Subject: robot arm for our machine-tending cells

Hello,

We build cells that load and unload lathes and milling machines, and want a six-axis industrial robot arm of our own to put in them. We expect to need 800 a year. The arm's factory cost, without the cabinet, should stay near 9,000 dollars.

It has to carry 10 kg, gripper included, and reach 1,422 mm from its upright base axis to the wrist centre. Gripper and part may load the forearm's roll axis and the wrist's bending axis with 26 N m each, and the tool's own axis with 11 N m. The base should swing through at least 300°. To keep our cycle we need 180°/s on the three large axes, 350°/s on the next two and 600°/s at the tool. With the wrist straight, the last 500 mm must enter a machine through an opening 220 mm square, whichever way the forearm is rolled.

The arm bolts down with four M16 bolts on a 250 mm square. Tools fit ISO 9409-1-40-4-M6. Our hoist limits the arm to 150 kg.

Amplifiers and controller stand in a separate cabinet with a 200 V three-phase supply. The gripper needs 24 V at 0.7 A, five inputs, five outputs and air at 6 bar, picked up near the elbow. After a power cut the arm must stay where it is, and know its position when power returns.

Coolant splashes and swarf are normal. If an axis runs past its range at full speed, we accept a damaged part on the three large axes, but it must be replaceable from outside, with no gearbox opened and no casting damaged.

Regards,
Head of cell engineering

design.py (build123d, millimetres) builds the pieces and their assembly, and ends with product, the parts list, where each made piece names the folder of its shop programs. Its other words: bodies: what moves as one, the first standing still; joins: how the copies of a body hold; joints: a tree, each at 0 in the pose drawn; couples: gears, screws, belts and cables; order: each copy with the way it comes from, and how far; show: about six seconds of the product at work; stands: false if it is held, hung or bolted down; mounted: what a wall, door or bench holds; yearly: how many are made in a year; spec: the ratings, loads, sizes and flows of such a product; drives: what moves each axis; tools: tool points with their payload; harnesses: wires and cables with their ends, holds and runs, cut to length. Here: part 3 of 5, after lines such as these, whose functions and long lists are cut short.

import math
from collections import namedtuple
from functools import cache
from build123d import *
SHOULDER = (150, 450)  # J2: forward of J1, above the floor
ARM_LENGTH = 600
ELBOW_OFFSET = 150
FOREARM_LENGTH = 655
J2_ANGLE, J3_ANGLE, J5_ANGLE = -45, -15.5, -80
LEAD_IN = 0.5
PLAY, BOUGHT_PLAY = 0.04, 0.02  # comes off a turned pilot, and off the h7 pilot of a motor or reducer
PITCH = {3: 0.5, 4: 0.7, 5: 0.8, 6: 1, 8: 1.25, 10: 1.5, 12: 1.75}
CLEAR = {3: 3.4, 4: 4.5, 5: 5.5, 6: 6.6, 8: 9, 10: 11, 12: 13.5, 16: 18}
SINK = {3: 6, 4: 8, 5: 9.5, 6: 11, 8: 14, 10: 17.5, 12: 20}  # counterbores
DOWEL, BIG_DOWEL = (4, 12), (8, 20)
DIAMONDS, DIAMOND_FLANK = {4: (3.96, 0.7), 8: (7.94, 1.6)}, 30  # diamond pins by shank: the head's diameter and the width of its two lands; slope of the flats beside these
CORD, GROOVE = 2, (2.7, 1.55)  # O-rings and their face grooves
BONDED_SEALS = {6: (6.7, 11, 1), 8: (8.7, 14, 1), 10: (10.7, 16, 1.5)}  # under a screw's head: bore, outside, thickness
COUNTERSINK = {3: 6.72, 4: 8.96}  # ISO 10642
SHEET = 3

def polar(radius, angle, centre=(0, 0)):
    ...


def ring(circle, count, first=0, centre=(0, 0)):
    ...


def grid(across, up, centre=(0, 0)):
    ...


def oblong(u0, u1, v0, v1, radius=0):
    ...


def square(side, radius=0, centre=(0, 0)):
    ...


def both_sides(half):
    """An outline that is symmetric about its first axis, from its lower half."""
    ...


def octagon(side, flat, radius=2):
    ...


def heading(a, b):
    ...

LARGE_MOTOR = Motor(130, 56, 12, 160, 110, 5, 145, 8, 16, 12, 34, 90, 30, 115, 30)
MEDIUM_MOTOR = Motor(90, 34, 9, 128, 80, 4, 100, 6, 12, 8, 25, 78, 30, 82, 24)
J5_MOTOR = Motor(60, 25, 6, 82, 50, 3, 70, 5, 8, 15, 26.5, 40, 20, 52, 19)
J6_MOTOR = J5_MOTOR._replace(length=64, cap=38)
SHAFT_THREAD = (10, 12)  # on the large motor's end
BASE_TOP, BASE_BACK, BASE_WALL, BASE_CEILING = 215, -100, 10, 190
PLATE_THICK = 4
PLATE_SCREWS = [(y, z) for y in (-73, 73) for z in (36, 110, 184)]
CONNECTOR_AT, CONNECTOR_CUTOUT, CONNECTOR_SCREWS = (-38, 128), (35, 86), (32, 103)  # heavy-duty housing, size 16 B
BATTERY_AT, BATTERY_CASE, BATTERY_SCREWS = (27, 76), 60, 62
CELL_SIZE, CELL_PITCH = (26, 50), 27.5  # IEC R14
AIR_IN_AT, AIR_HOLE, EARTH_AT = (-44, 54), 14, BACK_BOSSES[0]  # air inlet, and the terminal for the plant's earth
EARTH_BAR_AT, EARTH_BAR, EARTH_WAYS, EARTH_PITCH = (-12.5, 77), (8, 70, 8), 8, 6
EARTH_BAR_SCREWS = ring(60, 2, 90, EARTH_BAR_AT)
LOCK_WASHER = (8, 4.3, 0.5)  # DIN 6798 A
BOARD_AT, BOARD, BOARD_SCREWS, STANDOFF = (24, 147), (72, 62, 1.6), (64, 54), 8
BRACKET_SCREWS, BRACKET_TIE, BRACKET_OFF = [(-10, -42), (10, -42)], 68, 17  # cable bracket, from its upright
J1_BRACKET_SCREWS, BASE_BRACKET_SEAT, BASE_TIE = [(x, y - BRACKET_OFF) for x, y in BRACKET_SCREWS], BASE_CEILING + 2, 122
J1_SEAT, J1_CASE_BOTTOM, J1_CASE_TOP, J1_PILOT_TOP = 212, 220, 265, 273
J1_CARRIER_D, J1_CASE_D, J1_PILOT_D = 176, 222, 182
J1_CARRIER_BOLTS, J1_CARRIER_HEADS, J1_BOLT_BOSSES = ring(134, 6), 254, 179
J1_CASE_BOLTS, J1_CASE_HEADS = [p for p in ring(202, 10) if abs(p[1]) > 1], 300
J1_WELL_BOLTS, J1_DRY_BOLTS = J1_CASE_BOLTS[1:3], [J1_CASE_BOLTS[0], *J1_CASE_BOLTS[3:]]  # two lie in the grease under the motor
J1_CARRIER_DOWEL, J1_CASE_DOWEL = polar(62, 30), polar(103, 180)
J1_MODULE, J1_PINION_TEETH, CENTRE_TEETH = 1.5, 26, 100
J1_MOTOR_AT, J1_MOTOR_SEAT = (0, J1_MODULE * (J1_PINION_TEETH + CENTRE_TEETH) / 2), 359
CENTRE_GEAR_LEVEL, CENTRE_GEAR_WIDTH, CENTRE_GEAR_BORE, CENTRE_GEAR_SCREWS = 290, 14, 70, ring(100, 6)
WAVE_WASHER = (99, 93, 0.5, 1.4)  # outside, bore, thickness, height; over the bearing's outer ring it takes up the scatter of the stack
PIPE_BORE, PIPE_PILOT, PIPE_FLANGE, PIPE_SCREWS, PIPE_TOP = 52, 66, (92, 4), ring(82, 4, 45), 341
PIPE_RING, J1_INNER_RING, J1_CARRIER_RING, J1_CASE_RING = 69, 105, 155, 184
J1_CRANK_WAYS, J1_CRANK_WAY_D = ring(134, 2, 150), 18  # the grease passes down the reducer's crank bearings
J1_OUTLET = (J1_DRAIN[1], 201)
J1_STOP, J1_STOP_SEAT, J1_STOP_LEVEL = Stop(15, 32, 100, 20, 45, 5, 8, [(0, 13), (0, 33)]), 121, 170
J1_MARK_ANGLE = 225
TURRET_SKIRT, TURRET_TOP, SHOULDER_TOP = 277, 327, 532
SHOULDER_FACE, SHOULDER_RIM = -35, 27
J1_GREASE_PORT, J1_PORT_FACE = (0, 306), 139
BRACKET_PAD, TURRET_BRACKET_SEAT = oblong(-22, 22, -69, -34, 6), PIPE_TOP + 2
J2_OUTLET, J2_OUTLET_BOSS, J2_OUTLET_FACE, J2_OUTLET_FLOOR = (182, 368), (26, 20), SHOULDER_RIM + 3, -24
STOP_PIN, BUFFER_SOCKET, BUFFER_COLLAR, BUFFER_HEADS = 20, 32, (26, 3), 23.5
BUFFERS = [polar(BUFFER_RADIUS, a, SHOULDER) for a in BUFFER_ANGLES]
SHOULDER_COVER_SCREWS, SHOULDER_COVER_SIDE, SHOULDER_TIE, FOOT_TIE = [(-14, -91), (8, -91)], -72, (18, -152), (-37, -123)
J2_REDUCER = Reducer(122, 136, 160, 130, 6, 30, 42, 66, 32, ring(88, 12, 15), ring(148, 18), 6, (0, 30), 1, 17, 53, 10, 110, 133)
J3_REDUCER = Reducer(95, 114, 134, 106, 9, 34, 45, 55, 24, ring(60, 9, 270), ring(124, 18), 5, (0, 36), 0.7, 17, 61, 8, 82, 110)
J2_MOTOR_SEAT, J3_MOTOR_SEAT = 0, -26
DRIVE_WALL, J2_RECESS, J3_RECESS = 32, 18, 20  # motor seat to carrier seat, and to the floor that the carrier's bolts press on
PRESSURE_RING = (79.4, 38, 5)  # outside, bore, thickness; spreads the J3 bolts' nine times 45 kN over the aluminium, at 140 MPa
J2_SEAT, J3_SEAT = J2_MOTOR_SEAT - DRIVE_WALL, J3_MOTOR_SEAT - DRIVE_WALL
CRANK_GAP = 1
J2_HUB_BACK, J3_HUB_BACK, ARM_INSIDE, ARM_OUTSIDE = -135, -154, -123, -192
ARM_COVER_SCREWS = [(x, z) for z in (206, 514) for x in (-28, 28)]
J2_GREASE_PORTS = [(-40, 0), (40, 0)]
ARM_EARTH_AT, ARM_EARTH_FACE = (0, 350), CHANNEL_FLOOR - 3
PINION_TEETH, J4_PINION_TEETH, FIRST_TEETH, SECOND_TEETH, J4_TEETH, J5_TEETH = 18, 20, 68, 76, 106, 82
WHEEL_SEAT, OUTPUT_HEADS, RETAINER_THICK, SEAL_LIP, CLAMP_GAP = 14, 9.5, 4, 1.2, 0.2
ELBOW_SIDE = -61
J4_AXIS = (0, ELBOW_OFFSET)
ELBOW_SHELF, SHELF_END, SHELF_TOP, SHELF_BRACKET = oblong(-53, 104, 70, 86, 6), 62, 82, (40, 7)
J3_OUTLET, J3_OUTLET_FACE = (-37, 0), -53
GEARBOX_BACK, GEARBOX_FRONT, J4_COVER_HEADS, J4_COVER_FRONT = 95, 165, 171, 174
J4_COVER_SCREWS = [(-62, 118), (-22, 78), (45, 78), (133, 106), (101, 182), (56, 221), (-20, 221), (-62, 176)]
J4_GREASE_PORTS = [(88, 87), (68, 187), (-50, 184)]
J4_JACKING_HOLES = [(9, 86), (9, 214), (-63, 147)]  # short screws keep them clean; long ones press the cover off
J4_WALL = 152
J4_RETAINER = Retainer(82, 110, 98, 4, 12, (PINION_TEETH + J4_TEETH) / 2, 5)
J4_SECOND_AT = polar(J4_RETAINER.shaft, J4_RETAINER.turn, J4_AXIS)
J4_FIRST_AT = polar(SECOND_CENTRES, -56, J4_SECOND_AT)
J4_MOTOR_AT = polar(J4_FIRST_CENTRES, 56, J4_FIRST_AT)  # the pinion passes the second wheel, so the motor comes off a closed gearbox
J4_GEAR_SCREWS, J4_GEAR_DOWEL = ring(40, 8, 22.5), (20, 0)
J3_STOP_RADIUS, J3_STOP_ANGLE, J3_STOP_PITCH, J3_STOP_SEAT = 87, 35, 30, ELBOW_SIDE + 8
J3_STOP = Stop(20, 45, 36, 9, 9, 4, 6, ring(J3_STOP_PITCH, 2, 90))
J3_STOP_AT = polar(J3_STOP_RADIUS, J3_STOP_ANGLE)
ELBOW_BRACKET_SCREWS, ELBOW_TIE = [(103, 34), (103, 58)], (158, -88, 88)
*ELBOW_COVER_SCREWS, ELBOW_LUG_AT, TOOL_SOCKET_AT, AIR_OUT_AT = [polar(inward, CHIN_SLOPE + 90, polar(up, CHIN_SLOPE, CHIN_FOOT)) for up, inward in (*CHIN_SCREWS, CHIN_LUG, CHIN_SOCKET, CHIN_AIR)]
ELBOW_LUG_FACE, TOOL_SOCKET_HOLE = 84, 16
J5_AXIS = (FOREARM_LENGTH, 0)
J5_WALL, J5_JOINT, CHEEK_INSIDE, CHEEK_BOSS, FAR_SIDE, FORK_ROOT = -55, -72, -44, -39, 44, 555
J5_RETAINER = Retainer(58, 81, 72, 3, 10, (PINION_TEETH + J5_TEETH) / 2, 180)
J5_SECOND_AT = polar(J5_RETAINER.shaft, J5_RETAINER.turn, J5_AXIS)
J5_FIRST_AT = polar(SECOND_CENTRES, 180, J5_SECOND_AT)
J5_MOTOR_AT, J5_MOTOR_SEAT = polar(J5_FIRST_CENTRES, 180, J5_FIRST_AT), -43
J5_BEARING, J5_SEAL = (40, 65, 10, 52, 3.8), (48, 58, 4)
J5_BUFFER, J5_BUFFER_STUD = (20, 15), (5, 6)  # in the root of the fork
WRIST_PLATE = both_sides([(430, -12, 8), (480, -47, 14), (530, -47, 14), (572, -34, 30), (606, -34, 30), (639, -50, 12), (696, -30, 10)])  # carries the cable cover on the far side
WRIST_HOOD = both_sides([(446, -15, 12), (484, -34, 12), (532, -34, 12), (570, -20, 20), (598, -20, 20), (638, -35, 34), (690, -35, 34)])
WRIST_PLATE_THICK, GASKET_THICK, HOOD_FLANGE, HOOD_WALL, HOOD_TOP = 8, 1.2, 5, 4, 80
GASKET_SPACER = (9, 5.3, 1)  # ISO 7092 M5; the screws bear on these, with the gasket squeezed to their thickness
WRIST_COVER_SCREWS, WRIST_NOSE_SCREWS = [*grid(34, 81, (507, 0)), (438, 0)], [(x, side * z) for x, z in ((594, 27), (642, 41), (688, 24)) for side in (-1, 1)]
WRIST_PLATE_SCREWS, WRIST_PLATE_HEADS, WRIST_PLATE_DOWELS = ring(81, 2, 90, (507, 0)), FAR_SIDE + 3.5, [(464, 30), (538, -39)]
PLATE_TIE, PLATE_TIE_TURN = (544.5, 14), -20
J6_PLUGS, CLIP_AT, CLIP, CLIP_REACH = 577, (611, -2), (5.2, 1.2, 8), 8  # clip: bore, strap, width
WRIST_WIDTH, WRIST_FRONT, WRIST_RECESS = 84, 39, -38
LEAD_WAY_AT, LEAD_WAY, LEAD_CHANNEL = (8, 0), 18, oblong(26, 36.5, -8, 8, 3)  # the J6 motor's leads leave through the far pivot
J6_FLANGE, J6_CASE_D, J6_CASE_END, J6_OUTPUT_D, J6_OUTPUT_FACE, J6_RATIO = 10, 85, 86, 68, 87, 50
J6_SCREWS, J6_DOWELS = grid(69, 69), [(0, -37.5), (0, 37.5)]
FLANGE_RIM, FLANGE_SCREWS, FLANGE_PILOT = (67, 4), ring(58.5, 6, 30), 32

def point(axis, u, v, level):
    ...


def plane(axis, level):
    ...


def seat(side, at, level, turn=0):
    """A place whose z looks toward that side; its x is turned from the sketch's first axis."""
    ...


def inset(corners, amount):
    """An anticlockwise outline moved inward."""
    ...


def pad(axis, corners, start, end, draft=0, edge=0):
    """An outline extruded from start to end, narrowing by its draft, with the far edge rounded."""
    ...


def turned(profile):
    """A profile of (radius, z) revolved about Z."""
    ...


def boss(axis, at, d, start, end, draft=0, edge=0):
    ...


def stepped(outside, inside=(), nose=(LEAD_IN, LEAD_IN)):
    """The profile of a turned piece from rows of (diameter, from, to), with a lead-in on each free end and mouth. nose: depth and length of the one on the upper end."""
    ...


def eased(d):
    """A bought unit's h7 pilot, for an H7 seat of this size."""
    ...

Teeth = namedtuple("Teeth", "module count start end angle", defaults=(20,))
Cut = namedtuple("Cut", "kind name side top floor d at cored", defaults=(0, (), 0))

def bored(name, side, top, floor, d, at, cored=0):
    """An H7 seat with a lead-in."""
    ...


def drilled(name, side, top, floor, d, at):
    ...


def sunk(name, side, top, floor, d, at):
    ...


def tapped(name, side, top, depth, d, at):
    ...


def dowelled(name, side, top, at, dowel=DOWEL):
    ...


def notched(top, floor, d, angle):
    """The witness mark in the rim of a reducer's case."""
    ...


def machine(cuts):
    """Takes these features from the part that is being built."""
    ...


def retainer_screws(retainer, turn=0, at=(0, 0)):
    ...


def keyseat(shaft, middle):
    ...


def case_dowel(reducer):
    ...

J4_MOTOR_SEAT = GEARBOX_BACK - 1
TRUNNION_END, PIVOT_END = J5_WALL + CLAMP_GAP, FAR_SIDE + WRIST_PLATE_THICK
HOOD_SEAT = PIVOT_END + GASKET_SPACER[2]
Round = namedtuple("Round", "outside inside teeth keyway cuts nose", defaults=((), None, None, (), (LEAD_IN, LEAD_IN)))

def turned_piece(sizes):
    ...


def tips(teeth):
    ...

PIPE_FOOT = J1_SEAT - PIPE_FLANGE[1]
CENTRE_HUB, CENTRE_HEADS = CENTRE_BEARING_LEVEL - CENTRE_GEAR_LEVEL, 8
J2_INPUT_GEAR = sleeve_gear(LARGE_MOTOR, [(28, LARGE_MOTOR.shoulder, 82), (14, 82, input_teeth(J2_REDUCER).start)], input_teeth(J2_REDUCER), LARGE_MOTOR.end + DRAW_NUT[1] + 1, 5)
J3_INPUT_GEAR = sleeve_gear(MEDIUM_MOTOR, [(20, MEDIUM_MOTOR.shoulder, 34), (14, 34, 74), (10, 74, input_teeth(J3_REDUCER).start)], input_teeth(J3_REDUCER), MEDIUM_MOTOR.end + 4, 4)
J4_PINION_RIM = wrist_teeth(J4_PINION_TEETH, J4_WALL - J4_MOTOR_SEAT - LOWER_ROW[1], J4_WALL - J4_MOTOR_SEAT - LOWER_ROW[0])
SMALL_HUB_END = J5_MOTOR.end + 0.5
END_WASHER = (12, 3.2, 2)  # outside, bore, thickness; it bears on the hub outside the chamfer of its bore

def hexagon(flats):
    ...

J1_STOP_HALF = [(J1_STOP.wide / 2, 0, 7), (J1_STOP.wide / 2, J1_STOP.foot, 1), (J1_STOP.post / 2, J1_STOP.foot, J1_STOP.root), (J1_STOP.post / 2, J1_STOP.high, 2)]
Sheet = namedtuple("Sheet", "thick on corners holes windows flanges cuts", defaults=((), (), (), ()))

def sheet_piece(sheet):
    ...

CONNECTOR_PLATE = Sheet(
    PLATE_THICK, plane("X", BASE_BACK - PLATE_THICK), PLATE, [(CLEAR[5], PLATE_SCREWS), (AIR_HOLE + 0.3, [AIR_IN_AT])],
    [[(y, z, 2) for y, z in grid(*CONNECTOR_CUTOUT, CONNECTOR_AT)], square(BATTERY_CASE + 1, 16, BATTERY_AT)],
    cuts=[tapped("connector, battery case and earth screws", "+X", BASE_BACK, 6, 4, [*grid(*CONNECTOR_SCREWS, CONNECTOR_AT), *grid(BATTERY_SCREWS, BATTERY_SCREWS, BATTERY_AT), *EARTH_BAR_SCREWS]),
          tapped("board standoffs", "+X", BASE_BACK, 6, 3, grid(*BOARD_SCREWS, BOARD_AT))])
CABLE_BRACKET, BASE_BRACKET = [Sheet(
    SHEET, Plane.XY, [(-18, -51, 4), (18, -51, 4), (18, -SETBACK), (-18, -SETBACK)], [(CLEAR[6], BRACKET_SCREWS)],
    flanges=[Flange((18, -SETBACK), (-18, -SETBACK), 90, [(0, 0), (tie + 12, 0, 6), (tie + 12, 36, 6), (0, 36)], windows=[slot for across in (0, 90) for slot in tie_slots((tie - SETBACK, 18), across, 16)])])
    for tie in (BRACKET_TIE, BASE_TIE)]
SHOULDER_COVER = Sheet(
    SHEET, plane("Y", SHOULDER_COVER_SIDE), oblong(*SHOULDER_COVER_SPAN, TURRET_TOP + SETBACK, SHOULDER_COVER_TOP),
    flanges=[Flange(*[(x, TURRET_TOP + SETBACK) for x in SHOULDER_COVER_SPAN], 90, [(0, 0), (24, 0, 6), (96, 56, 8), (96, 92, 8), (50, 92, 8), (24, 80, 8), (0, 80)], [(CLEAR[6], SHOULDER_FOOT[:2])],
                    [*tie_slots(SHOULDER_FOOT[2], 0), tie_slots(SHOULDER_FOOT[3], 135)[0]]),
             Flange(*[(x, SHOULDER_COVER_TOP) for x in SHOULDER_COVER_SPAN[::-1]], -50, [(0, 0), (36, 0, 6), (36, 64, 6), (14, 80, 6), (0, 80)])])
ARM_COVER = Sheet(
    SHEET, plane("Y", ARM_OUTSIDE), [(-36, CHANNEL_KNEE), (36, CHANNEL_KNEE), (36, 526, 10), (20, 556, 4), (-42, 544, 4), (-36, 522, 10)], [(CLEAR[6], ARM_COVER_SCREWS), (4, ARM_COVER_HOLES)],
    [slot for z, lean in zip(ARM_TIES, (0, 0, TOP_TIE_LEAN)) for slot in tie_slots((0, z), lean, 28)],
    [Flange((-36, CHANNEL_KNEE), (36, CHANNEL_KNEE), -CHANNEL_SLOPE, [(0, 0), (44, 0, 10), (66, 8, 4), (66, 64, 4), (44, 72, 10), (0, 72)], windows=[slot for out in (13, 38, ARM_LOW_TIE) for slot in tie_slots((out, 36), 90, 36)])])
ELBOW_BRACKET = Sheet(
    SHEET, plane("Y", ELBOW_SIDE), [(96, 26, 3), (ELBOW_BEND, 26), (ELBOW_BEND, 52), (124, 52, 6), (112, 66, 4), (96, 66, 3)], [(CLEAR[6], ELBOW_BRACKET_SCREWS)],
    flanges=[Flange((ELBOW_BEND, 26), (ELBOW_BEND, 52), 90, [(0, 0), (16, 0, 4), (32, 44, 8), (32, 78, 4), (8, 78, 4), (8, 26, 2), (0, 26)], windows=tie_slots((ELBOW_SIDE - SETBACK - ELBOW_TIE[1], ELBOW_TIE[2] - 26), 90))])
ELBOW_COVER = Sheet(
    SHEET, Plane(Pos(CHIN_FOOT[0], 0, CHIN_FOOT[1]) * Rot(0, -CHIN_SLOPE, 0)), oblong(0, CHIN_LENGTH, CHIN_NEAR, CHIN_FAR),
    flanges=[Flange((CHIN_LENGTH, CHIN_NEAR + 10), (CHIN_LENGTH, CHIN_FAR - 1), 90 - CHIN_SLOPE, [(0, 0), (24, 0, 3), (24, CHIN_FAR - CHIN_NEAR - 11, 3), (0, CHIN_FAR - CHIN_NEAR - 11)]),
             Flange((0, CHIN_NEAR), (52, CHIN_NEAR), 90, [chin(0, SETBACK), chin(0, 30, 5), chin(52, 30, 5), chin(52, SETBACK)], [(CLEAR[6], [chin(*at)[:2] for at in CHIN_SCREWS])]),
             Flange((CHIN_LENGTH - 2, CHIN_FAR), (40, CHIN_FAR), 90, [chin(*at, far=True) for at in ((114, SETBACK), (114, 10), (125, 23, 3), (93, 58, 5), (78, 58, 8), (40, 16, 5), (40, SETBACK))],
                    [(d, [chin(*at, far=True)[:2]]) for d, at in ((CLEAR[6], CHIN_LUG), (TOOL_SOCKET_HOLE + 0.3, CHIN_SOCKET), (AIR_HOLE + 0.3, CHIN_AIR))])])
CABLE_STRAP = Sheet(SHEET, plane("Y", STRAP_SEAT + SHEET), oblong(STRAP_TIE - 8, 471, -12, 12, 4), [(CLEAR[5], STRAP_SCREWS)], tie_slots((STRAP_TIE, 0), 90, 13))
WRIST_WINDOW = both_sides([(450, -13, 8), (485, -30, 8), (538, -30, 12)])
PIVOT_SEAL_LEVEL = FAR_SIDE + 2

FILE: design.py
WRIST_SIDE_PLATE = Sheet(
    WRIST_PLATE_THICK, plane("Y", PIVOT_END), WRIST_PLATE, [(J5_SEAL[0] + 4, [J5_AXIS])], [WRIST_WINDOW],
    cuts=[drilled("screw holes", "+Y", PIVOT_END, FAR_SIDE - 0.5, CLEAR[5], WRIST_COVER_SCREWS), tapped("nose screws", "+Y", PIVOT_END, 10, 5, WRIST_NOSE_SCREWS),
          drilled("plate screw holes", "+Y", PIVOT_END, FAR_SIDE - 0.5, CLEAR[4], WRIST_PLATE_SCREWS), sunk("counterbores", "+Y", PIVOT_END, WRIST_PLATE_HEADS, SINK[4], WRIST_PLATE_SCREWS),
          Cut("ream", "dowel holes", "+Y", PIVOT_END, FAR_SIDE - 0.5, DOWEL[0], WRIST_PLATE_DOWELS), tapped("clip screw", "+Y", PIVOT_END, 4.6, 3, [CLIP_AT]),
          drilled("tie holes", "+Y", PIVOT_END, FAR_SIDE - 0.5, CLEAR[4], ring(10, 2, 90 + PLATE_TIE_TURN, PLATE_TIE)), bored("seal seat", "+Y", PIVOT_END, PIVOT_SEAL_LEVEL, J5_SEAL[1], [J5_AXIS], J5_SEAL[0] + 4)])
WRIST_GASKET = Sheet(GASKET_THICK, plane("Y", HOOD_SEAT), WRIST_PLATE, [(GASKET_SPACER[0] + 0.1, WRIST_COVER_SCREWS + WRIST_NOSE_SCREWS)], [inset(WRIST_HOOD, 3)])
J1_STOP_PLATE = Sheet(J1_STOP.thick, Plane.XY, [*J1_STOP_HALF, *[(-u, v, radius) for u, v, radius in reversed(J1_STOP_HALF)]], cuts=[drilled("screw holes", "+Z", J1_STOP.thick, -1, CLEAR[J1_STOP.screw], J1_STOP.screws)])
PRESSURE_RING_CUTS = [drilled("bolt holes", "+Z", PRESSURE_RING[2], -1, CLEAR[10], J3_REDUCER.bolts)]


def make_connector_plate():
    return sheet_piece(CONNECTOR_PLATE)


def make_cable_bracket():
    return sheet_piece(CABLE_BRACKET)


def make_base_bracket():
    return sheet_piece(BASE_BRACKET)


def make_shoulder_cover():
    return sheet_piece(SHOULDER_COVER)


def make_arm_cover():
    return sheet_piece(ARM_COVER)


def make_elbow_bracket():
    return sheet_piece(ELBOW_BRACKET)


def make_elbow_cover():
    return sheet_piece(ELBOW_COVER)


def make_cable_strap():
    return sheet_piece(CABLE_STRAP)


def make_wrist_plate():
    return sheet_piece(WRIST_SIDE_PLATE)


def make_wrist_gasket():
    return sheet_piece(WRIST_GASKET)


def retainer_blank(sizes):
    with BuildSketch() as plate:
        Circle(sizes.outside / 2)
        Circle(sizes.bore / 2, mode=Mode.SUBTRACT)
        with Locations((sizes.shaft, 0)):
            Circle(WHEEL_SEAT / 2 + 2, mode=Mode.SUBTRACT)
    return plate.sketch


def retainer(sizes):
    with BuildPart() as plate:
        extrude(retainer_blank(sizes), RETAINER_THICK)
        with Locations(*[(x, y, RETAINER_THICK) for x, y in retainer_screws(sizes)]):
            CounterSinkHole(CLEAR[sizes.screw] / 2, COUNTERSINK[sizes.screw] / 2, counter_sink_angle=90)
    return plate.part


def make_j4_retainer():
    return retainer(J4_RETAINER)


def make_j5_retainer():
    return retainer(J5_RETAINER)


def pressure_ring_blank():
    with BuildSketch() as plate:
        Circle(PRESSURE_RING[0] / 2)
        Circle(PRESSURE_RING[1] / 2, mode=Mode.SUBTRACT)
    return plate.sketch


def make_j3_pressure_ring():
    with BuildPart() as plate:
        extrude(pressure_ring_blank(), PRESSURE_RING[2])
        machine(PRESSURE_RING_CUTS)
    return plate.part


def make_junction_board():  # shares the 5 V supply and the backup battery among the six pulse coders
    with BuildPart() as board:
        with BuildSketch():
            Rectangle(*BOARD[:2])
            with Locations(*grid(*BOARD_SCREWS)):
                Circle(1.6, mode=Mode.SUBTRACT)
        extrude(amount=BOARD[2])
    return board.part


# ---- Bought: servo motors. The flange lies on z = 0, the shaft points to +z and the sockets to +x.
SOCKET_HEIGHT, SOCKET_THREAD = 12, 7


def motor_sockets(motor):
    """Threaded sockets by use: thread diameter, the face that they stand on, and their z."""
    sockets = {"power": (23 if motor == LARGE_MOTOR else 17, motor.side / 2, 24 - motor.length), "coder": (12, motor.cap / 2, -motor.length - motor.cap_length + 11)}
    return sockets | ({"brake": (12, motor.side / 2, -40)} if motor == LARGE_MOTOR else {})


# The J5 motor has two sockets of different families: kind, opening and mouth. The J6 motor comes with potted leads.
J5_SOCKETS = {"power": ("Micro-Fit 2x3", (10.4, 7.4), (J5_MOTOR.side / 2 + 2, 0, -66)), "coder": ("DF11 2x4", (10.5, 5.5), (J5_MOTOR.side / 2 + 2, 0, -52))}
J6_OUTLET = LEAD_WAY_AT[0] - WRIST_FRONT


def motor_rooms(motor):
    """Diameter, from and to of the rear bearing, brake, stator and front bearing."""
    width, back = round(motor.side / 10), -motor.length
    brake_end = back + width + 3 + round(motor.length / 5)
    bearing = motor.shaft + 4 + 2 * width
    return [(bearing, back + 2, back + 2 + width), (motor.side - 18, back + width + 3, brake_end), (motor.side - 12, brake_end + 1, -width - 4), (bearing, -width - 2, -2)]


def o_ring_groove(bore, level, side):
    return seat(side, (0, 0), level) * turned(oblong(bore / 2, bore / 2 + GROOVE[0], -GROOVE[1], 0))


def bush(outside, inside, start, end):
    return turned(oblong(inside / 2, outside / 2, start, end))


@cache
def make_motor_housing(motor):
    with BuildPart() as housing:
        add(pad("Z", square(motor.side, motor.side / 10), 0, -motor.flange))
        add(pad("Z", octagon(motor.side, motor.flat), -motor.flange, -motor.length, edge=1))
        add(boss("Z", (0, 0), eased(motor.pilot), 0, motor.pilot_length, edge=LEAD_IN))
        if motor.side > J5_MOTOR.side:
            add([boss("X", (0, z), d, face, face + SOCKET_HEIGHT) for use, (d, face, z) in motor_sockets(motor).items() if use != "coder"])
            with BuildPart(mode=Mode.SUBTRACT):  # seam of the end shield
                add(pad("Z", square(motor.side + 2), 9 - motor.length, 10 - motor.length))
                add(pad("Z", inset(octagon(motor.side, motor.flat), 0.5), 9 - motor.length, 10 - motor.length), mode=Mode.SUBTRACT)
        elif motor == J5_MOTOR:
            for _, (wide, high), (x, _, z) in J5_SOCKETS.values():
                add(pad("X", grid(wide + 2.6, high + 2.6, (0, z)), x - 2, x))
                add(pad("X", grid(wide, high, (0, z)), x - 6.5, x), mode=Mode.SUBTRACT)
        else:
            add(boss("X", (0, J6_OUTLET), 11, motor.side / 2, motor.side / 2 + 1))
        for d, start, end in [(motor.shaft + 5, -motor.length, 0), (motor.seal, 0, motor.pilot_length), *motor_rooms(motor)]:
            add(boss("Z", (0, 0), d, start, end), mode=Mode.SUBTRACT)
        add(o_ring_groove(motor.o_ring, 0, "+Z"), mode=Mode.SUBTRACT)
        machine([sunk("flange holes", "+Z", 0, -motor.flange, CLEAR[motor.screw], ring(motor.circle, 4, 45))])
    return housing.part


def make_stator(motor):
    d, start, end = motor_rooms(motor)[2]
    heads, bore = (end - start) / 6, motor.side / 4 + 0.5
    return turned([(bore, start + heads), (bore + 2, start, 1), (d / 2 - 3, start, 1), (d / 2, start + heads), (d / 2, end - heads), (d / 2 - 3, end, 1), (bore + 2, end, 1), (bore, end - heads)])


def make_brake(motor):
    d, start, end = motor_rooms(motor)[1]
    return bush(d, motor.shaft + 4.2, start, end)


def make_motor_bearing(motor):
    d, start, end = motor_rooms(motor)[0]
    return bush(d, motor.shaft + 4, 0, end - start)


def make_motor_seal(motor):
    """It sits in the pilot with its lip toward the gears, and keeps their grease from winding and brake"""
    return make_lip_seal((motor.shaft + 4, motor.seal, motor.pilot_length))


def make_key(shaft, middle=0):
    slot = keyseat(shaft, middle)
    return pad("X", slot.at, slot.floor, slot.top)


def make_motor_key(motor):
    return make_key(motor.shaft, (motor.shoulder + motor.end) / 2)


def shaft_thread(motor):
    """The large motor's shaft ends in a stud; the others are tapped."""
    if motor == LARGE_MOTOR:
        return thread(SHAFT_THREAD[0], (0, 0, motor.end + SHAFT_THREAD[1]), (0, 0, motor.end), male=True)
    return thread(4 if motor == MEDIUM_MOTOR else 3, (0, 0, motor.end), (0, 0, motor.end - motor.shaft - 1))


@cache
def make_rotor(motor):
    _, start, end = motor_rooms(motor)[2]
    heads, journal, screw = (end - start) / 6, motor.shaft + 4, shaft_thread(motor)
    with BuildPart() as rotor:
        add(turned(stepped([(journal, -motor.length - 10, start + heads), (motor.side / 2, start + heads, end - heads), (journal, end - heads, motor.shoulder), (motor.shaft - 0.01, motor.shoulder, motor.end)])))
        add(boss("Z", (0, 0), screw["d"], screw["from"][2], screw["to"][2]), mode=Mode.ADD if screw["male"] else Mode.SUBTRACT)
        add(make_motor_key(motor), mode=Mode.SUBTRACT)
    return rotor.part


@cache
def make_pulse_coder(motor):
    back = -motor.length
    with BuildPart() as coder:
        add(pad("Z", octagon(motor.cap, motor.cap / 2, 5), back, back - motor.cap_length, 1, 3))
        if motor == LARGE_MOTOR:
            add([pad("Z", [(x, y, 6) for x, y in grid(*sides)], back, back - 8) for sides in ((108, 56), (56, 108))])
        if motor.side > J5_MOTOR.side:
            d, face, z = motor_sockets(motor)["coder"]
            add(boss("X", (0, z), d, face - 2, face + SOCKET_HEIGHT))
        add(boss("Z", (0, 0), motor.shaft + 4.2, back, back - 11), mode=Mode.SUBTRACT)
    return coder.part


def plug_exit(d):
    """Where the cable leaves an angled plug, from its socket's mouth."""
    return (2 * d + 2, 0, d / 2 + 7)


@cache
def make_angled_plug(d):
    reach, _, height = plug_exit(d)
    with BuildPart() as plug:
        add(turned([(d / 2, -SOCKET_THREAD), (d / 2 + 3, -SOCKET_THREAD, 0.5), (d / 2 + 3, 3, 0.5), (d / 2 + 1.5, 3), (d / 2 + 1.5, height + d / 2 + 4, 3), (0, height + d / 2 + 4), (0, 0), (d / 2, 0)]))
        add(boss("X", (0, height), d, 0, reach, edge=1))
        add(pad("X", [(y, z + height, 1) for y, z in hexagon(d + 2)], reach - d / 2 - 3, reach - 3))
    return plug.part


# ---- Bought: reducers
def thread(d, start, end, male=False, pitch=None):
    return {"male": male, "d": d, "pitch": pitch or PITCH[d], "from": list(start), "to": list(end)}


def threads(cuts):
    return [thread(cut.d, point(cut.side, *at, cut.top), point(cut.side, *at, cut.floor)) for cut in cuts if cut.kind == "tap" for at in cut.at]


J1_CARRIER_CUTS = [
    drilled("bolt holes", "-Z", J1_SEAT, J1_CARRIER_HEADS, CLEAR[12], J1_CARRIER_BOLTS), sunk("counterbores", "+Z", J1_PILOT_TOP, J1_CARRIER_HEADS, SINK[12], J1_CARRIER_BOLTS),
    tapped("pipe screws", "-Z", J1_SEAT, 9, 4, PIPE_SCREWS), dowelled("dowel", "-Z", J1_SEAT, [J1_CARRIER_DOWEL], BIG_DOWEL), sunk("crank ways", "-Z", J1_SEAT, J1_PILOT_TOP, J1_CRANK_WAY_D, J1_CRANK_WAYS)]
J1_CASE_CUTS = [tapped("turret bolts", "+Z", J1_CASE_TOP, 20, 10, J1_CASE_BOLTS), dowelled("dowel", "+Z", J1_CASE_TOP, [J1_CASE_DOWEL], BIG_DOWEL), notched(J1_CASE_BOTTOM + 15, J1_CASE_BOTTOM, J1_CASE_D, J1_MARK_ANGLE)]
J1_INPUT_CUTS = [tapped("centre gear screws", "+Z", CENTRE_GEAR_LEVEL, 10, 5, CENTRE_GEAR_SCREWS)]
J6_OUTPUT_END = J6_OUTPUT_FACE - WRIST_FRONT
J6_CASE_CUTS = [
    drilled("screw holes", "-Z", 0, J6_FLANGE, CLEAR[5], J6_SCREWS), dowelled("dowels", "-Z", 0, J6_DOWELS), tapped("motor screws", "-Z", 0, 10, 5, ring(J6_MOTOR.circle, 4, 45)),
    sunk("grease port face", "+Y", J6_CASE_D / 2, J6_CASE_D / 2 - 3.5, 12, [(0, 24)]), tapped("grease port", "+Y", J6_CASE_D / 2 - 3.5, 11, 6, [(0, 24)]), notched(J6_OUTPUT_END, J6_OUTPUT_END - 8, J6_CASE_D, 180)]
J6_OUTPUT_CUTS = [bored("flange pilot", "+Z", J6_OUTPUT_END, J6_OUTPUT_END - 4, FLANGE_PILOT, [(0, 0)]), tapped("flange screws", "+Z", J6_OUTPUT_END, 10, 4, FLANGE_SCREWS)]


def make_j1_reducer_carrier():
    with BuildPart() as carrier:
        add(turned(stepped([(eased(J1_CARRIER_D), J1_SEAT, J1_CASE_BOTTOM - 0.1), (160, J1_CASE_BOTTOM - 0.1, 268)], [(PIPE_PILOT, J1_SEAT, 255), (80, 255, 268)])))
        add([o_ring_groove(d, J1_SEAT, "-Z") for d in (PIPE_RING, J1_INNER_RING, J1_CARRIER_RING)], mode=Mode.SUBTRACT)
        machine(J1_CARRIER_CUTS)
    return carrier.part


def make_j1_reducer_case():
    with BuildPart() as case:
        add(turned(stepped([(J1_CASE_D, J1_CASE_BOTTOM, J1_CASE_TOP), (eased(J1_PILOT_D), J1_CASE_TOP, J1_PILOT_TOP)], [(160.1, J1_CASE_BOTTOM, 268.1), (156, 268.1, J1_PILOT_TOP)])))
        add(o_ring_groove(J1_CASE_RING, J1_CASE_TOP, "+Z"), mode=Mode.SUBTRACT)
        machine(J1_CASE_CUTS)
    return case.part


def make_j1_reducer_input():
    top = CENTRE_GEAR_LEVEL + 4
    return turned_piece(Round([(79.9, 255.1, 280), (112, 280, CENTRE_GEAR_LEVEL), (CENTRE_GEAR_BORE - PLAY, CENTRE_GEAR_LEVEL, top)], [(63, 255.1, top)], cuts=J1_INPUT_CUTS))


def crank_places(reducer):
    return ring(reducer.module * (reducer.input_teeth + reducer.crank_teeth), 2)


def carrier_cuts(reducer):
    return [tapped("bolts", "-Z", 0, 20, 10, reducer.bolts), dowelled("dowel", "-Z", 0, [reducer.dowel]), sunk("crank bearings", "+Z", reducer.length, reducer.length - 24, 16.1, crank_places(reducer))]


def make_reducer_carrier(reducer):
    neck, lip = reducer.body_from - 0.1, reducer.length - 4
    with BuildPart() as carrier:
        add(turned(stepped([(eased(reducer.neck), 0, neck), (reducer.pilot - 18, neck, lip), (reducer.pilot - 14, lip, reducer.length)], [(reducer.bore, 0, reducer.length)])))
        add(o_ring_groove(reducer.carrier_ring, 0, "-Z"), mode=Mode.SUBTRACT)
        machine(carrier_cuts(reducer))
    return carrier.part


def make_reducer_case(reducer):
    lip = reducer.length - 4.1
    with BuildPart() as case:
        add(turned(stepped([(reducer.body, reducer.body_from, reducer.flange_from), (reducer.flange, reducer.flange_from, reducer.flange_to), (eased(reducer.pilot), reducer.flange_to, reducer.length)],
                           [(reducer.pilot - 17.9, reducer.body_from, lip), (reducer.pilot - 13.9, lip, reducer.length)])))
        add(o_ring_groove(reducer.case_ring, reducer.flange_to, "+Z"), mode=Mode.SUBTRACT)
        machine([sunk("screw holes", "+Z", reducer.flange_to, reducer.flange_from, CLEAR[reducer.screw], reducer.screws), dowelled("dowel", "+Z", reducer.flange_to, [case_dowel(reducer)]),
                 notched(reducer.body_from + 10, reducer.body_from, reducer.body, 90)])
    return case.part


def make_crankshaft(reducer):
    teeth = Teeth(reducer.module, reducer.crank_teeth, reducer.length + CRANK_GAP, reducer.length + CRANK_GAP + reducer.face)
    return turned_piece(Round([(16, reducer.length - 23.9, teeth.start), tips(teeth), (12, teeth.end, teeth.end + 2)], teeth=teeth))


def make_j6_reducer_case():
    with BuildPart() as case:
        add(pad("Z", square(J6_CASE_D + 1, 8), 0, J6_FLANGE))
        add(boss("Z", (0, 0), J6_CASE_D, J6_FLANGE, J6_CASE_END - WRIST_FRONT, edge=1))
        add(bush(J6_CASE_D + 1, J6_CASE_D - 1, 32, 33), mode=Mode.SUBTRACT)  # seam of the output bearing
        for d, start, end in ((J6_MOTOR.pilot, 0, 6), (52, 6, 30), (J6_OUTPUT_D + 0.1, 30, J6_OUTPUT_END), (74.1, 35.9, 42.1)):
            add(boss("Z", (0, 0), d, start, end), mode=Mode.SUBTRACT)
        machine(J6_CASE_CUTS)
    return case.part


def make_j6_flexspline():
    with BuildPart() as output:
        add(turned(stepped([(51.9, 12, 30.1), (J6_OUTPUT_D, 30.1, 36), (74, 36, 42), (J6_OUTPUT_D, 42, J6_OUTPUT_END)])))
        add(boss("Z", (0, 0), 49, 12, 32), mode=Mode.SUBTRACT)
        machine(J6_OUTPUT_CUTS)
    return output.part


def make_j6_wave_generator():
    span = (J6_MOTOR.shoulder, SMALL_HUB_END)
    return turned_piece(Round([(48.9, *span)], [(J6_MOTOR.shaft, *span)], keyway=(J6_MOTOR.shaft, *span)))


# ---- Bought: bearings, seals and fasteners
def make_bearing_ring(sizes, outer, ball=0):
    """A row of balls is drawn as one ridge on the inner ring."""
    bore, outside, width = sizes
    land = bore + 0.32 * (outside - bore)
    with BuildPart() as bearing:
        add(turned(oblong(*((land / 2 + 0.05, outside / 2) if outer else (bore / 2, land / 2)), 0, width, 0.3)))
        if ball:
            with Locations((0, 0, width / 2)):
                Torus(land / 2, ball / 2 + 0.05 * outer, mode=Mode.SUBTRACT if outer else Mode.ADD)
    return bearing.part


def make_crossed_roller_ring(sizes, outer):
    """The row of rollers is drawn as one ridge on the inner ring; the outer ring is split."""
    bore, outside, width, circle, roller = sizes
    p, h, c, edge = circle / 2, 0.707 * roller, width / 2, width / 20
    r, seam = (outside if outer else bore) / 2, width / 50
    if outer:
        return turned([(p + 0.25, 0), (r - edge, 0), (r, edge), (r, c - seam), (r - 0.4, c - seam), (r - 0.4, c + seam), (r, c + seam), (r, width - edge), (r - edge, width),
                       (p + 0.25, width), (p + 0.25, c + h), (p + 0.25 + h, c), (p + 0.25, c - h)])
    return turned([(r, edge), (r + edge, 0), (p - 0.25, 0), (p - 0.25, c - h), (p, c - h), (p + h, c), (p, c + h), (p - 0.25, c + h), (p - 0.25, width), (r + edge, width), (r, width - edge)])


def make_lip_seal(sizes, dust_lip=False):
    """The air side lies on z = 0."""
    r, room, width = sizes[0] / 2, (sizes[1] - sizes[0]) / 2, sizes[2]
    section = [(0.93, 0), (1, 0.1), (1, 0.9), (0.93, 1), (0.72, 1), (0.72, 0.28), (0.4, 0.28), (0.3, 0.5), (0.4, 0.8), (0.25, 0.95), (0, 0.72), (0.2, 0.28), *([(0, 0.05), (0.03, 0)] if dust_lip else [(0.22, 0)])]
    return turned([(r + a * room, b * width) for a, b in section])


def make_o_ring(bore, cord=CORD):
    with BuildPart() as o_ring:
        Torus((bore + cord) / 2, cord / 2)
    return o_ring.part


def make_bonded_seal(d):
    """Steel ring and rubber lip, as tightened."""
    bore, outside, thick = BONDED_SEALS[d]
    return bush(outside, bore, 0, thick)


HEADS = {"ISO4762": {3: (5.5, 3, 2.5), 4: (7, 4, 3), 5: (8.5, 5, 4), 6: (10, 6, 5), 8: (13, 8, 6), 10: (16, 10, 8), 12: (18, 12, 10)},
         "ISO7380": {3: (5.7, 1.65, 2), 4: (7.6, 2.2, 2.5), 6: (10.5, 3.3, 4), 8: (14, 4.4, 5), 10: (17.5, 5.5, 6)}, "ISO10642": {3: (COUNTERSINK[3], 1.86, 2), 4: (COUNTERSINK[4], 2.48, 2.5)}}  # across, high, key


@cache
def make_screw(standard, d, length):
    across, high, key = HEADS[standard][d]
    head = {"ISO4762": [(d / 2, 0), (across / 2, 0), (across / 2, high, d / 10), (0, high)],
            "ISO7380": [(d / 2, 0), (across / 2, 0), (across / 2, 0.2 * high), (0.3 * across, high, high / 2), (0, high)],
            "ISO10642": [(d / 2, -high), (across / 2, 0), (0, 0)]}[standard]
    top = head[-1][1]
    with BuildPart() as screw:
        add(turned([(0, -length), (0.42 * d, -length), (d / 2, 0.08 * d - length), *head]))
        add(pad("Z", hexagon(key), top, top - 0.55 * high), mode=Mode.SUBTRACT)
    return screw.part


def make_dowel(sizes):
    return turned(stepped([(sizes[0], 0, sizes[1])]))


def make_diamond_dowel(sizes):
    """The round shank is pressed in below z = 0. The head bears on its lands along y, and leaves its hole free along x"""
    d, half = sizes[0], sizes[1] / 2
    head, land = DIAMONDS[d]
    slope = math.tan(math.radians(DIAMOND_FLANK))
    waist = (land + slope * math.sqrt(head**2 - land**2)) / 2
    with BuildPart() as dowel:
        add(turned(stepped([(d, -half, 0), (head, 0, half)])))
        with PolarLocations(0, 2):
            add(pad("Z", both_sides([(waist, 0), (waist - slope * d / 2, -d / 2), (d, -d / 2)]), 0, half), mode=Mode.SUBTRACT)
    return dowel.part


def make_nut(d, flats, height):
    with BuildPart() as nut:
        add(pad("Z", hexagon(flats), 0, height))
        add(boss("Z", (0, 0), d, 0, height), mode=Mode.SUBTRACT)
    return nut.part


def make_lock_washer():
    outside, bore, thick = LOCK_WASHER
    with BuildPart() as washer:
        add(bush(outside, bore, 0, thick))
        with PolarLocations(outside / 2, 11):
            Box(2, 0.4, 2 * thick, mode=Mode.SUBTRACT)
    return washer.part


def make_wave_washer():
    outside, bore, thick, high = WAVE_WASHER
    wave = [(k * bore / 3, k % 2 * (high - thick)) for k in range(-2, 3)]
    with BuildPart() as washer:
        add(bush(outside, bore, 0, high))
        add(pad("X", [*wave, *[(y, z + thick) for y, z in reversed(wave)]], -outside, outside), mode=Mode.INTERSECT)
    return washer.part


def make_eyebolt():  # DIN 580 M10
    with BuildPart() as eyebolt:
        add(turned([(0, -17), (5, -17, 0.8), (5, 0), (12.5, 0), (12.5, 3), (7, 8), (0, 8)]))
        with Locations((0, 0, 23.5)):
            Torus(17.5, 5, rotation=(0, 90, 0))
    return eyebolt.part


def make_j5_buffer():
    with BuildPart() as buffer:
        add([boss("Z", (0, 0), J5_BUFFER[0], 0, J5_BUFFER[1], edge=1), boss("Z", (0, 0), J5_BUFFER_STUD[0], 0, -J5_BUFFER_STUD[1])])
    return buffer.part


def make_cable_clip():
    """It lies on z = 0 with its screw on the axis, and the leads run along x."""
    bore, strap, width = CLIP
    eye = (-CLIP_REACH, bore / 2 + strap)
    with BuildPart() as clip:
        add(pad("X", [(eye[0] - eye[1], 0, eye[1] - 0.1), (4, 0), (4, 2 * strap), (eye[0] + eye[1], 2 * strap), (eye[0] + eye[1], 2 * eye[1], eye[1] - 0.1), (eye[0] - eye[1], 2 * eye[1], eye[1] - 0.1)], -width / 2, width / 2))
        add([boss("X", eye, bore, -width, width), boss("Z", (0, 0), CLEAR[3], 0, 2 * strap)], mode=Mode.SUBTRACT)
    return clip.part


def make_earth_bar():
    top = BASE_BACK + EARTH_BAR[2]
    ways = [polar(EARTH_PITCH * (k - (EARTH_WAYS - 1) / 2), 90, EARTH_BAR_AT) for k in range(EARTH_WAYS)]
    with BuildPart() as bar:
        add(pad("X", grid(*EARTH_BAR[:2], EARTH_BAR_AT), BASE_BACK, top))
        machine([sunk("screw holes", "+X", top, BASE_BACK, CLEAR[4], EARTH_BAR_SCREWS), sunk("ways", "+X", top, BASE_BACK + 1, 4, ways)])
    return bar.part


def make_standoff():
    with BuildPart() as standoff:
        add(pad("Z", hexagon(5.5), 0, STANDOFF))
        add(boss("Z", (0, 0), 3, 0, -4))
        add(boss("Z", (0, 0), 3, STANDOFF, 2), mode=Mode.SUBTRACT)
    return standoff.part


# ---- Bought: panel parts. The panel's outer face lies on z = 0.
INSERT_BACK, INSERT_PITCH, INSERT_RIB = -16, 40, (8, 12)


def make_connector_housing():
    with BuildPart() as housing:
        add(pad("Z", oblong(-21.5, 21.5, -56.5, 56.5, 4), 0, 4))
        add(pad("Z", oblong(-21, 21, -46.5, 46.5, 5), 4, 28))
        for hand in (-1, 1):  # locking levers
            lever = [(hand * y, z, 3) for y, z in ((16, 10), (34, 10), (58, 24), (58, 38), (44, 38), (16, 22))]
            add([pad("X", lever, side * 21, side * 24) for side in (-1, 1)])
        add([pad("Z", grid(34, 2 * INSERT_PITCH), 0, 28), pad("Z", grid(37, 2 * INSERT_PITCH), *INSERT_RIB)], mode=Mode.SUBTRACT)
        machine([sunk("screw holes", "+Z", 4, 0, CLEAR[4], grid(*CONNECTOR_SCREWS))])
    return housing.part


# Fields of pins: middle, pitch, columns, rows, diameter, length. The earth pin is the longest, so it makes first and breaks last.
POWER_PINS = [((0, -11), 9, 3, 2, 4, 9), ((0, 11), 4.5, 6, 4, 1.6, 9), ((0, -0.5), 9, 1, 1, 4, 13)]
SIGNAL_PINS = [((0, 0), 5, 6, 6, 1.6, 9)]


def make_contact_insert(fields):
    with BuildPart() as insert:
        add([pad("Z", grid(34, INSERT_PITCH), INSERT_BACK, 14), pad("Z", grid(37, INSERT_PITCH), *INSERT_RIB)])
        for middle, pitch, columns, rows, d, length in fields:
            with Locations((*middle, 14)), GridLocations(pitch, pitch, columns, rows):
                Cylinder(d / 2, length, align=(Align.CENTER, Align.CENTER, Align.MIN))
    return insert.part


BATTERY_MOUTH, BATTERY_FLANGE = 12, 4
BATTERY_FLOOR = BATTERY_MOUTH - CELL_SIZE[1]
CONTACT_BRIDGES = ring(CELL_PITCH, 2, 90)


def make_battery_case():
    with BuildPart() as case:
        add(pad("Z", square(BATTERY_CASE, 16), BATTERY_FLOOR - 3, BATTERY_MOUTH))
        add(pad("Z", square(BATTERY_SCREWS + 10, 5), 0, BATTERY_FLANGE))
        machine([sunk("cell wells", "+Z", BATTERY_MOUTH, BATTERY_FLOOR, CELL_SIZE[0] + 0.4, grid(CELL_PITCH, CELL_PITCH)), sunk("screw holes", "+Z", BATTERY_FLANGE, 0, CLEAR[4], grid(BATTERY_SCREWS, BATTERY_SCREWS)),
                 tapped("cap screw", "+Z", BATTERY_MOUTH, 12, 4, [(0, 0)])])
    return case.part


def make_contact_bridge():
    return pad("Z", [(x, y, 4) for x, y in grid(CELL_PITCH + 10, 10)], 0, 0.4)


def make_battery_cap():
    with BuildPart() as cap:
        add(pad("Z", square(BATTERY_CASE, 16), BATTERY_MOUTH, BATTERY_MOUTH + 6, edge=3))
        add(boss("Z", (0, 0), CLEAR[4], BATTERY_MOUTH, BATTERY_MOUTH + 6), mode=Mode.SUBTRACT)
        add([Pos(*at, BATTERY_MOUTH) * make_contact_bridge() for at in CONTACT_BRIDGES], mode=Mode.SUBTRACT)
    return cap.part


def make_cell():
    return turned(stepped([(CELL_SIZE[0], 0, CELL_SIZE[1] - 1.5), (7, CELL_SIZE[1] - 1.5, CELL_SIZE[1])]))


BULKHEAD_LENGTH = 16

def make_bulkhead(d, bore):
    """The body of a panel socket or of an air union; its nut goes on behind the panel."""
    with BuildPart() as body:
        add(pad("Z", hexagon(d + 3), 0, 4))
        add([boss("Z", (0, 0), d, 0, -BULKHEAD_LENGTH, edge=LEAD_IN), boss("Z", (0, 0), 12, 4, 14, edge=LEAD_IN)])
        add(boss("Z", (0, 0), bore, -BULKHEAD_LENGTH, 14), mode=Mode.SUBTRACT)
    return body.part


BASE = TURRET = Location()
ARM = Pos(SHOULDER[0], 0, SHOULDER[1]) * Rot(0, J2_ANGLE, 0)
ELBOW = ARM * Pos(0, 0, ARM_LENGTH) * Rot(0, -J2_ANGLE - J3_ANGLE, 0)
FOREARM = ELBOW * Pos(0, 0, ELBOW_OFFSET)
WRIST = FOREARM * Pos(FOREARM_LENGTH, 0, 0) * Rot(0, -J5_ANGLE, 0)


def meshed(at, count, other_at, other_count, other_turn=0):
    """How far a gear is turned to stand in the gaps of another."""
    line = heading(other_at, at)
    return line + 180 + 180 / count + (line - other_turn) * other_count / count


M1 = TURRET * seat("-Z", J1_MOTOR_AT, J1_MOTOR_SEAT, 180)
M2 = TURRET * seat("-Y", SHOULDER, J2_MOTOR_SEAT, 270)
M3 = ELBOW * seat("-Y", (0, 0), J3_MOTOR_SEAT)
M4 = ELBOW * seat("+X", J4_MOTOR_AT, J4_MOTOR_SEAT, 270)
M5 = FOREARM * seat("-Y", J5_MOTOR_AT, J5_MOTOR_SEAT, 180)
M6 = WRIST * seat("+X", (0, 0), WRIST_FRONT)
ROTOR1 = TURRET * seat("-Z", J1_MOTOR_AT, J1_MOTOR_SEAT, meshed(J1_MOTOR_AT, J1_PINION_TEETH, (0, 0), CENTRE_TEETH))
ROTOR2 = TURRET * seat("-Y", SHOULDER, J2_MOTOR_SEAT)
R2 = TURRET * seat("-Y", SHOULDER, J2_SEAT)
R3 = ELBOW * seat("-Y", (0, 0), J3_SEAT)
CASE2 = ARM * seat("-Y", (0, 0), J2_SEAT)
CASE3 = ARM * seat("-Y", (0, ARM_LENGTH), J3_SEAT)
CRANKS2, CRANKS3 = [[frame * seat("+Z", at, 0, meshed(at, r.crank_teeth, (0, 0), r.input_teeth)) for at in crank_places(r)] for frame, r in ((R2, J2_REDUCER), (R3, J3_REDUCER))]
Train = namedtuple("Train", "output second_shaft first_shaft rotor")


def train(link, side, wall, motor_seat, pinion, count, output, second, first, motor, angle=0):
    second_turn = meshed(second, PINION_TEETH, output, count, angle)
    first_turn = meshed(first, PINION_TEETH, second, SECOND_TEETH, second_turn)
    rotor_turn = meshed(motor, pinion, first, FIRST_TEETH, first_turn)
    return Train(*[link * seat(side, *place) for place in ((output, wall, angle), (second, wall, second_turn), (first, wall, first_turn), (motor, motor_seat, rotor_turn))])


T4 = train(ELBOW, "-X", J4_WALL, J4_MOTOR_SEAT, J4_PINION_TEETH, J4_TEETH, J4_AXIS, J4_SECOND_AT, J4_FIRST_AT, J4_MOTOR_AT)
T5 = train(FOREARM, "-Y", J5_WALL, J5_MOTOR_SEAT, PINION_TEETH, J5_TEETH, J5_AXIS, J5_SECOND_AT, J5_FIRST_AT, J5_MOTOR_AT, J5_ANGLE)
ROTOR4, ROTOR5 = T4.rotor * Rot(180, 0, 0), T5.rotor
SHAFTS = [T4.first_shaft, T4.second_shaft, T5.first_shaft, T5.second_shaft]
J4_RETAINER_PLACE = ELBOW * seat("-X", J4_AXIS, J4_WALL, J4_RETAINER.turn)
J5_RETAINER_PLACE = FOREARM * seat("-Y", J5_AXIS, J5_WALL, J5_RETAINER.turn)
BRACKETS = [BASE * seat("-Z", (0, -BRACKET_OFF), BASE_BRACKET_SEAT, 180), TURRET * seat("+Z", (0, -BRACKET_OFF), TURRET_BRACKET_SEAT), ELBOW * seat("+Z", SHELF_BRACKET, SHELF_TOP, 180)]
PANEL = BASE_BACK - PLATE_THICK
CONNECTOR, BATTERY, AIR_IN = [BASE * seat("-X", at, PANEL, 180) for at in (CONNECTOR_AT, BATTERY_AT, AIR_IN_AT)]
INSERTS = [CONNECTOR * Pos(0, hand * INSERT_PITCH / 2) for hand in (-1, 1)]
BOARD_PLACE = BASE * seat("+X", BOARD_AT, BASE_BACK + STANDOFF)
TOOL_SOCKET, AIR_OUT = [ELBOW * seat("+Y", at, ELBOW_LUG_FACE + SHEET) for at in (TOOL_SOCKET_AT, AIR_OUT_AT)]
BEHIND_PLATE, BEHIND_SHEET = seat("-Z", (0, 0), -PLATE_THICK), seat("-Z", (0, 0), -SHEET)
J1_STOP_PLACE = BASE * seat("+X", (0, J1_STOP_LEVEL), J1_STOP_SEAT)
J3_STOP_PLACE = ELBOW * seat("-Y", J3_STOP_AT, J3_STOP_SEAT, J3_STOP_ANGLE)
PRESSURE_RING_PLACE = R3 * Pos(0, 0, J3_RECESS - DRIVE_WALL - PRESSURE_RING[2])
BUFFER_PLACES = [TURRET * seat("-Y", at, SHOULDER_FACE) for at in BUFFERS]
LINER_PLACE = ELBOW * seat("+X", J4_AXIS, 0)
CLIP_PLACE = FOREARM * seat("+Y", CLIP_AT, PIVOT_END)
EARTH_BAR_TOP = BASE_BACK + EARTH_BAR[2]
FLANGE = M6 * Pos(0, 0, J6_OUTPUT_END)


def plug_place(frame, motor, use, turn):
    _, face, z = motor_sockets(motor)[use]
    return frame * seat("+X", (0, z), face + SOCKET_HEIGHT, turn)


LARGE_PLUGS = [plug_place(M1, LARGE_MOTOR, "power", 160), plug_place(M2, LARGE_MOTOR, "power", 130)]
MEDIUM_PLUGS = [plug_place(M3, MEDIUM_MOTOR, "power", 60), plug_place(M4, MEDIUM_MOTOR, "power", 90)]
CODER_PLUGS = [plug_place(M1, LARGE_MOTOR, "coder", 180), plug_place(M2, LARGE_MOTOR, "coder", 160), plug_place(M3, MEDIUM_MOTOR, "coder", 20), plug_place(M4, MEDIUM_MOTOR, "coder", 135)]
BRAKE_PLUGS = [plug_place(M1, LARGE_MOTOR, "brake", 200), plug_place(M2, LARGE_MOTOR, "brake", 190)]


def seats(link, side, level, places):
    return [link * seat(side, at, level) for at in places]


def radial_seat(link, side, level, at, centre=(0, 0)):
    """A place whose x points away from that centre."""
    return link * seat(side, at, level, heading(centre, at))


def grease_plugs(body, d, faces):
    return body, BUTTON, d, d + 2, [face * Pos(0, 0, BONDED_SEALS[d][2]) for face in faces]


def motor_screws(frame, motor):
    return seats(frame, "-Z", -motor.flange, ring(motor.circle, 4, 45))


# ---- Screws: the body that carries them, standard, thread, length and places
# Cap screws are of class 12.9, the others 10.9. All but the plugs, the earth screws and the battery cap's go in with threadlocker, which is not listed among the joins
ON_AXIS = [(0, 0)]
CAP, BUTTON, FLAT = "ISO4762", "ISO7380", "ISO10642"
SCREWS = {
    "Pipe screw": ("base", CAP, 4, 10, seats(BASE, "-Z", PIPE_FOOT, PIPE_SCREWS)),
    "J1 carrier bolt": ("base", CAP, 12, 60, seats(BASE, "+Z", J1_CARRIER_HEADS, J1_CARRIER_BOLTS)),
    "Base bracket screw": ("base", CAP, 6, 12, seats(BRACKETS[0], "+Z", SHEET, BRACKET_SCREWS)),
    "J1 stop screw": ("base", CAP, J1_STOP.screw, 30, seats(J1_STOP_PLACE, "+Z", J1_STOP.thick, J1_STOP.screws)),
    "J1 outlet plug": grease_plugs("base", 8, seats(BASE, "-X", BASE_BACK, [J1_OUTLET])),
    "Plate screw": ("base", CAP, 5, 12, seats(BASE, "-X", PANEL, PLATE_SCREWS)),
    "Connector screw": ("base", CAP, 4, 8, seats(CONNECTOR, "+Z", 4, grid(*CONNECTOR_SCREWS))),
    "Battery case screw": ("base", CAP, 4, 8, seats(BATTERY, "+Z", BATTERY_FLANGE, grid(BATTERY_SCREWS, BATTERY_SCREWS))),
    "Battery cap screw": ("base", CAP, 4, 16, seats(BATTERY, "+Z", BATTERY_MOUTH + 6, ON_AXIS)),
    "Earth screw": ("base", CAP, 4, 12, seats(BASE, "+X", EARTH_BAR_TOP + LOCK_WASHER[2], EARTH_BAR_SCREWS)),
    "Base earth screw": ("base", CAP, 4, 8, seats(BASE, "-X", BASE_BACK - LOCK_WASHER[2], [EARTH_AT])),
    "Board screw": ("base", CAP, 3, 6, seats(BOARD_PLACE, "+Z", BOARD[2], grid(*BOARD_SCREWS))),
    "Centre gear screw": ("J1 input", CAP, 5, 16, seats(BASE, "+Z", CENTRE_GEAR_LEVEL + CENTRE_HEADS, CENTRE_GEAR_SCREWS)),
    "Turret bolt": ("turret", CAP, 10, 50, seats(TURRET, "+Z", J1_CASE_HEADS, J1_DRY_BOLTS)),
    "Well bolt": ("turret", CAP, 10, 50, seats(TURRET, "+Z", J1_CASE_HEADS, J1_WELL_BOLTS)),
    "J1 grease plug": grease_plugs("turret", 10, seats(TURRET, "+Y", J1_PORT_FACE, [J1_GREASE_PORT])),
    "J2 outlet plug": grease_plugs("turret", 8, seats(TURRET, "+Y", J2_OUTLET_FACE, [J2_OUTLET])),
    "J1 motor screw": ("turret", CAP, 8, 25, motor_screws(M1, LARGE_MOTOR)),
    "J2 motor screw": ("turret", CAP, 8, 25, motor_screws(M2, LARGE_MOTOR)),
    "J2 carrier bolt": ("turret", CAP, 10, 30, seats(R2, "-Z", J2_RECESS - DRIVE_WALL, J2_REDUCER.bolts)),
    "Buffer bolt": ("turret", CAP, 8, 70, seats(TURRET, "-Y", SHOULDER_FACE - BUFFER_HEADS, BUFFERS)),
    "Turret bracket screw": ("turret", CAP, 6, 12, seats(BRACKETS[1], "+Z", SHEET, BRACKET_SCREWS)),
    "Shoulder cover screw": ("turret", CAP, 6, 12, seats(TURRET, "+Z", TURRET_TOP + SHEET, SHOULDER_COVER_SCREWS)),
    "J2 draw bolt": ("J2 rotor", CAP, 5, 50, seats(ROTOR2, "+Z", J2_INPUT_GEAR.teeth.end, ON_AXIS)),
    "J2 case screw": ("lower arm", CAP, 6, 25, seats(CASE2, "-Z", J2_REDUCER.flange_from, J2_REDUCER.screws)),
    "J3 case screw": ("lower arm", CAP, 5, 22, seats(CASE3, "-Z", J3_REDUCER.flange_from, J3_REDUCER.screws)),
    "Arm grease plug": grease_plugs("lower arm", 10, seats(ARM, "-Y", J2_HUB_BACK + 2, J2_GREASE_PORTS) + seats(ARM, "-Y", J3_HUB_BACK + 2, [(0, ARM_LENGTH)])),
    "Arm earth screw": ("lower arm", CAP, 4, 8, seats(ARM, "-Y", ARM_EARTH_FACE - LOCK_WASHER[2], [ARM_EARTH_AT])),
    "Arm cover screw": ("lower arm", CAP, 6, 12, seats(ARM, "-Y", ARM_OUTSIDE - SHEET, ARM_COVER_SCREWS)),
    "J3 carrier bolt": ("elbow", CAP, 10, 35, seats(PRESSURE_RING_PLACE, "-Z", 0, J3_REDUCER.bolts)),
    "J3 motor screw": ("elbow", CAP, 6, 20, motor_screws(M3, MEDIUM_MOTOR)),
    "J4 motor screw": ("elbow", CAP, 6, 20, motor_screws(M4, MEDIUM_MOTOR)),
    "J3 draw bolt": ("J3 rotor", CAP, 4, 80, seats(M3, "+Z", J3_INPUT_GEAR.teeth.end, ON_AXIS)),
    "J4 draw bolt": ("J4 rotor", CAP, 4, 40, seats(ROTOR4, "+Z", J4_PINION_RIM.end, ON_AXIS)),
    "J3 stop screw": ("elbow", CAP, J3_STOP.screw, 20, seats(J3_STOP_PLACE, "+Z", J3_STOP.foot, J3_STOP.screws)),
    "J3 outlet plug": grease_plugs("elbow", 6, seats(ELBOW, "-X", J3_OUTLET_FACE, [J3_OUTLET])),
    "Elbow bracket screw": ("elbow", CAP, 6, 12, seats(ELBOW, "-Y", ELBOW_SIDE - SHEET, ELBOW_BRACKET_SCREWS)),
    "Elbow cover screw": ("elbow", BUTTON, 6, 12, seats(ELBOW, "-Y", ELBOW_SIDE - SHEET, ELBOW_COVER_SCREWS)),
    "Elbow lug screw": ("elbow", BUTTON, 6, 12, seats(ELBOW, "+Y", ELBOW_LUG_FACE + SHEET, [ELBOW_LUG_AT])),
    "Shelf bracket screw": ("elbow", CAP, 6, 12, seats(BRACKETS[2], "+Z", SHEET, BRACKET_SCREWS)),
    "J4 cover screw": ("elbow", CAP, 5, 16, seats(ELBOW, "+X", J4_COVER_HEADS, J4_COVER_SCREWS)),
    "J4 jacking screw": ("elbow", CAP, 5, 6, seats(ELBOW, "+X", J4_COVER_FRONT - 2, J4_JACKING_HOLES)),
    "J4 grease plug": grease_plugs("elbow", 6, seats(ELBOW, "+X", J4_COVER_HEADS, J4_GREASE_PORTS)),
    "J4 retainer screw": ("elbow", FLAT, J4_RETAINER.screw, J4_RETAINER.length, seats(J4_RETAINER_PLACE, "+Z", RETAINER_THICK, retainer_screws(J4_RETAINER))),
    "J4 gear screw": ("forearm", CAP, 5, 45, seats(T4.output, "+Z", OUTPUT_HEADS, J4_GEAR_SCREWS)),
    "J5 retainer screw": ("forearm", FLAT, J5_RETAINER.screw, J5_RETAINER.length, seats(J5_RETAINER_PLACE, "+Z", RETAINER_THICK, retainer_screws(J5_RETAINER))),
    "J5 motor screw": ("forearm", CAP, 5, 12, motor_screws(M5, J5_MOTOR)),
    "J5 pinion screw": ("J5 rotor", BUTTON, 3, 10, seats(ROTOR5, "+Z", SMALL_HUB_END + END_WASHER[2], ON_AXIS)),
    "Wave generator screw": ("J6 rotor", BUTTON, 3, 10, seats(M6, "+Z", SMALL_HUB_END + END_WASHER[2], ON_AXIS)),
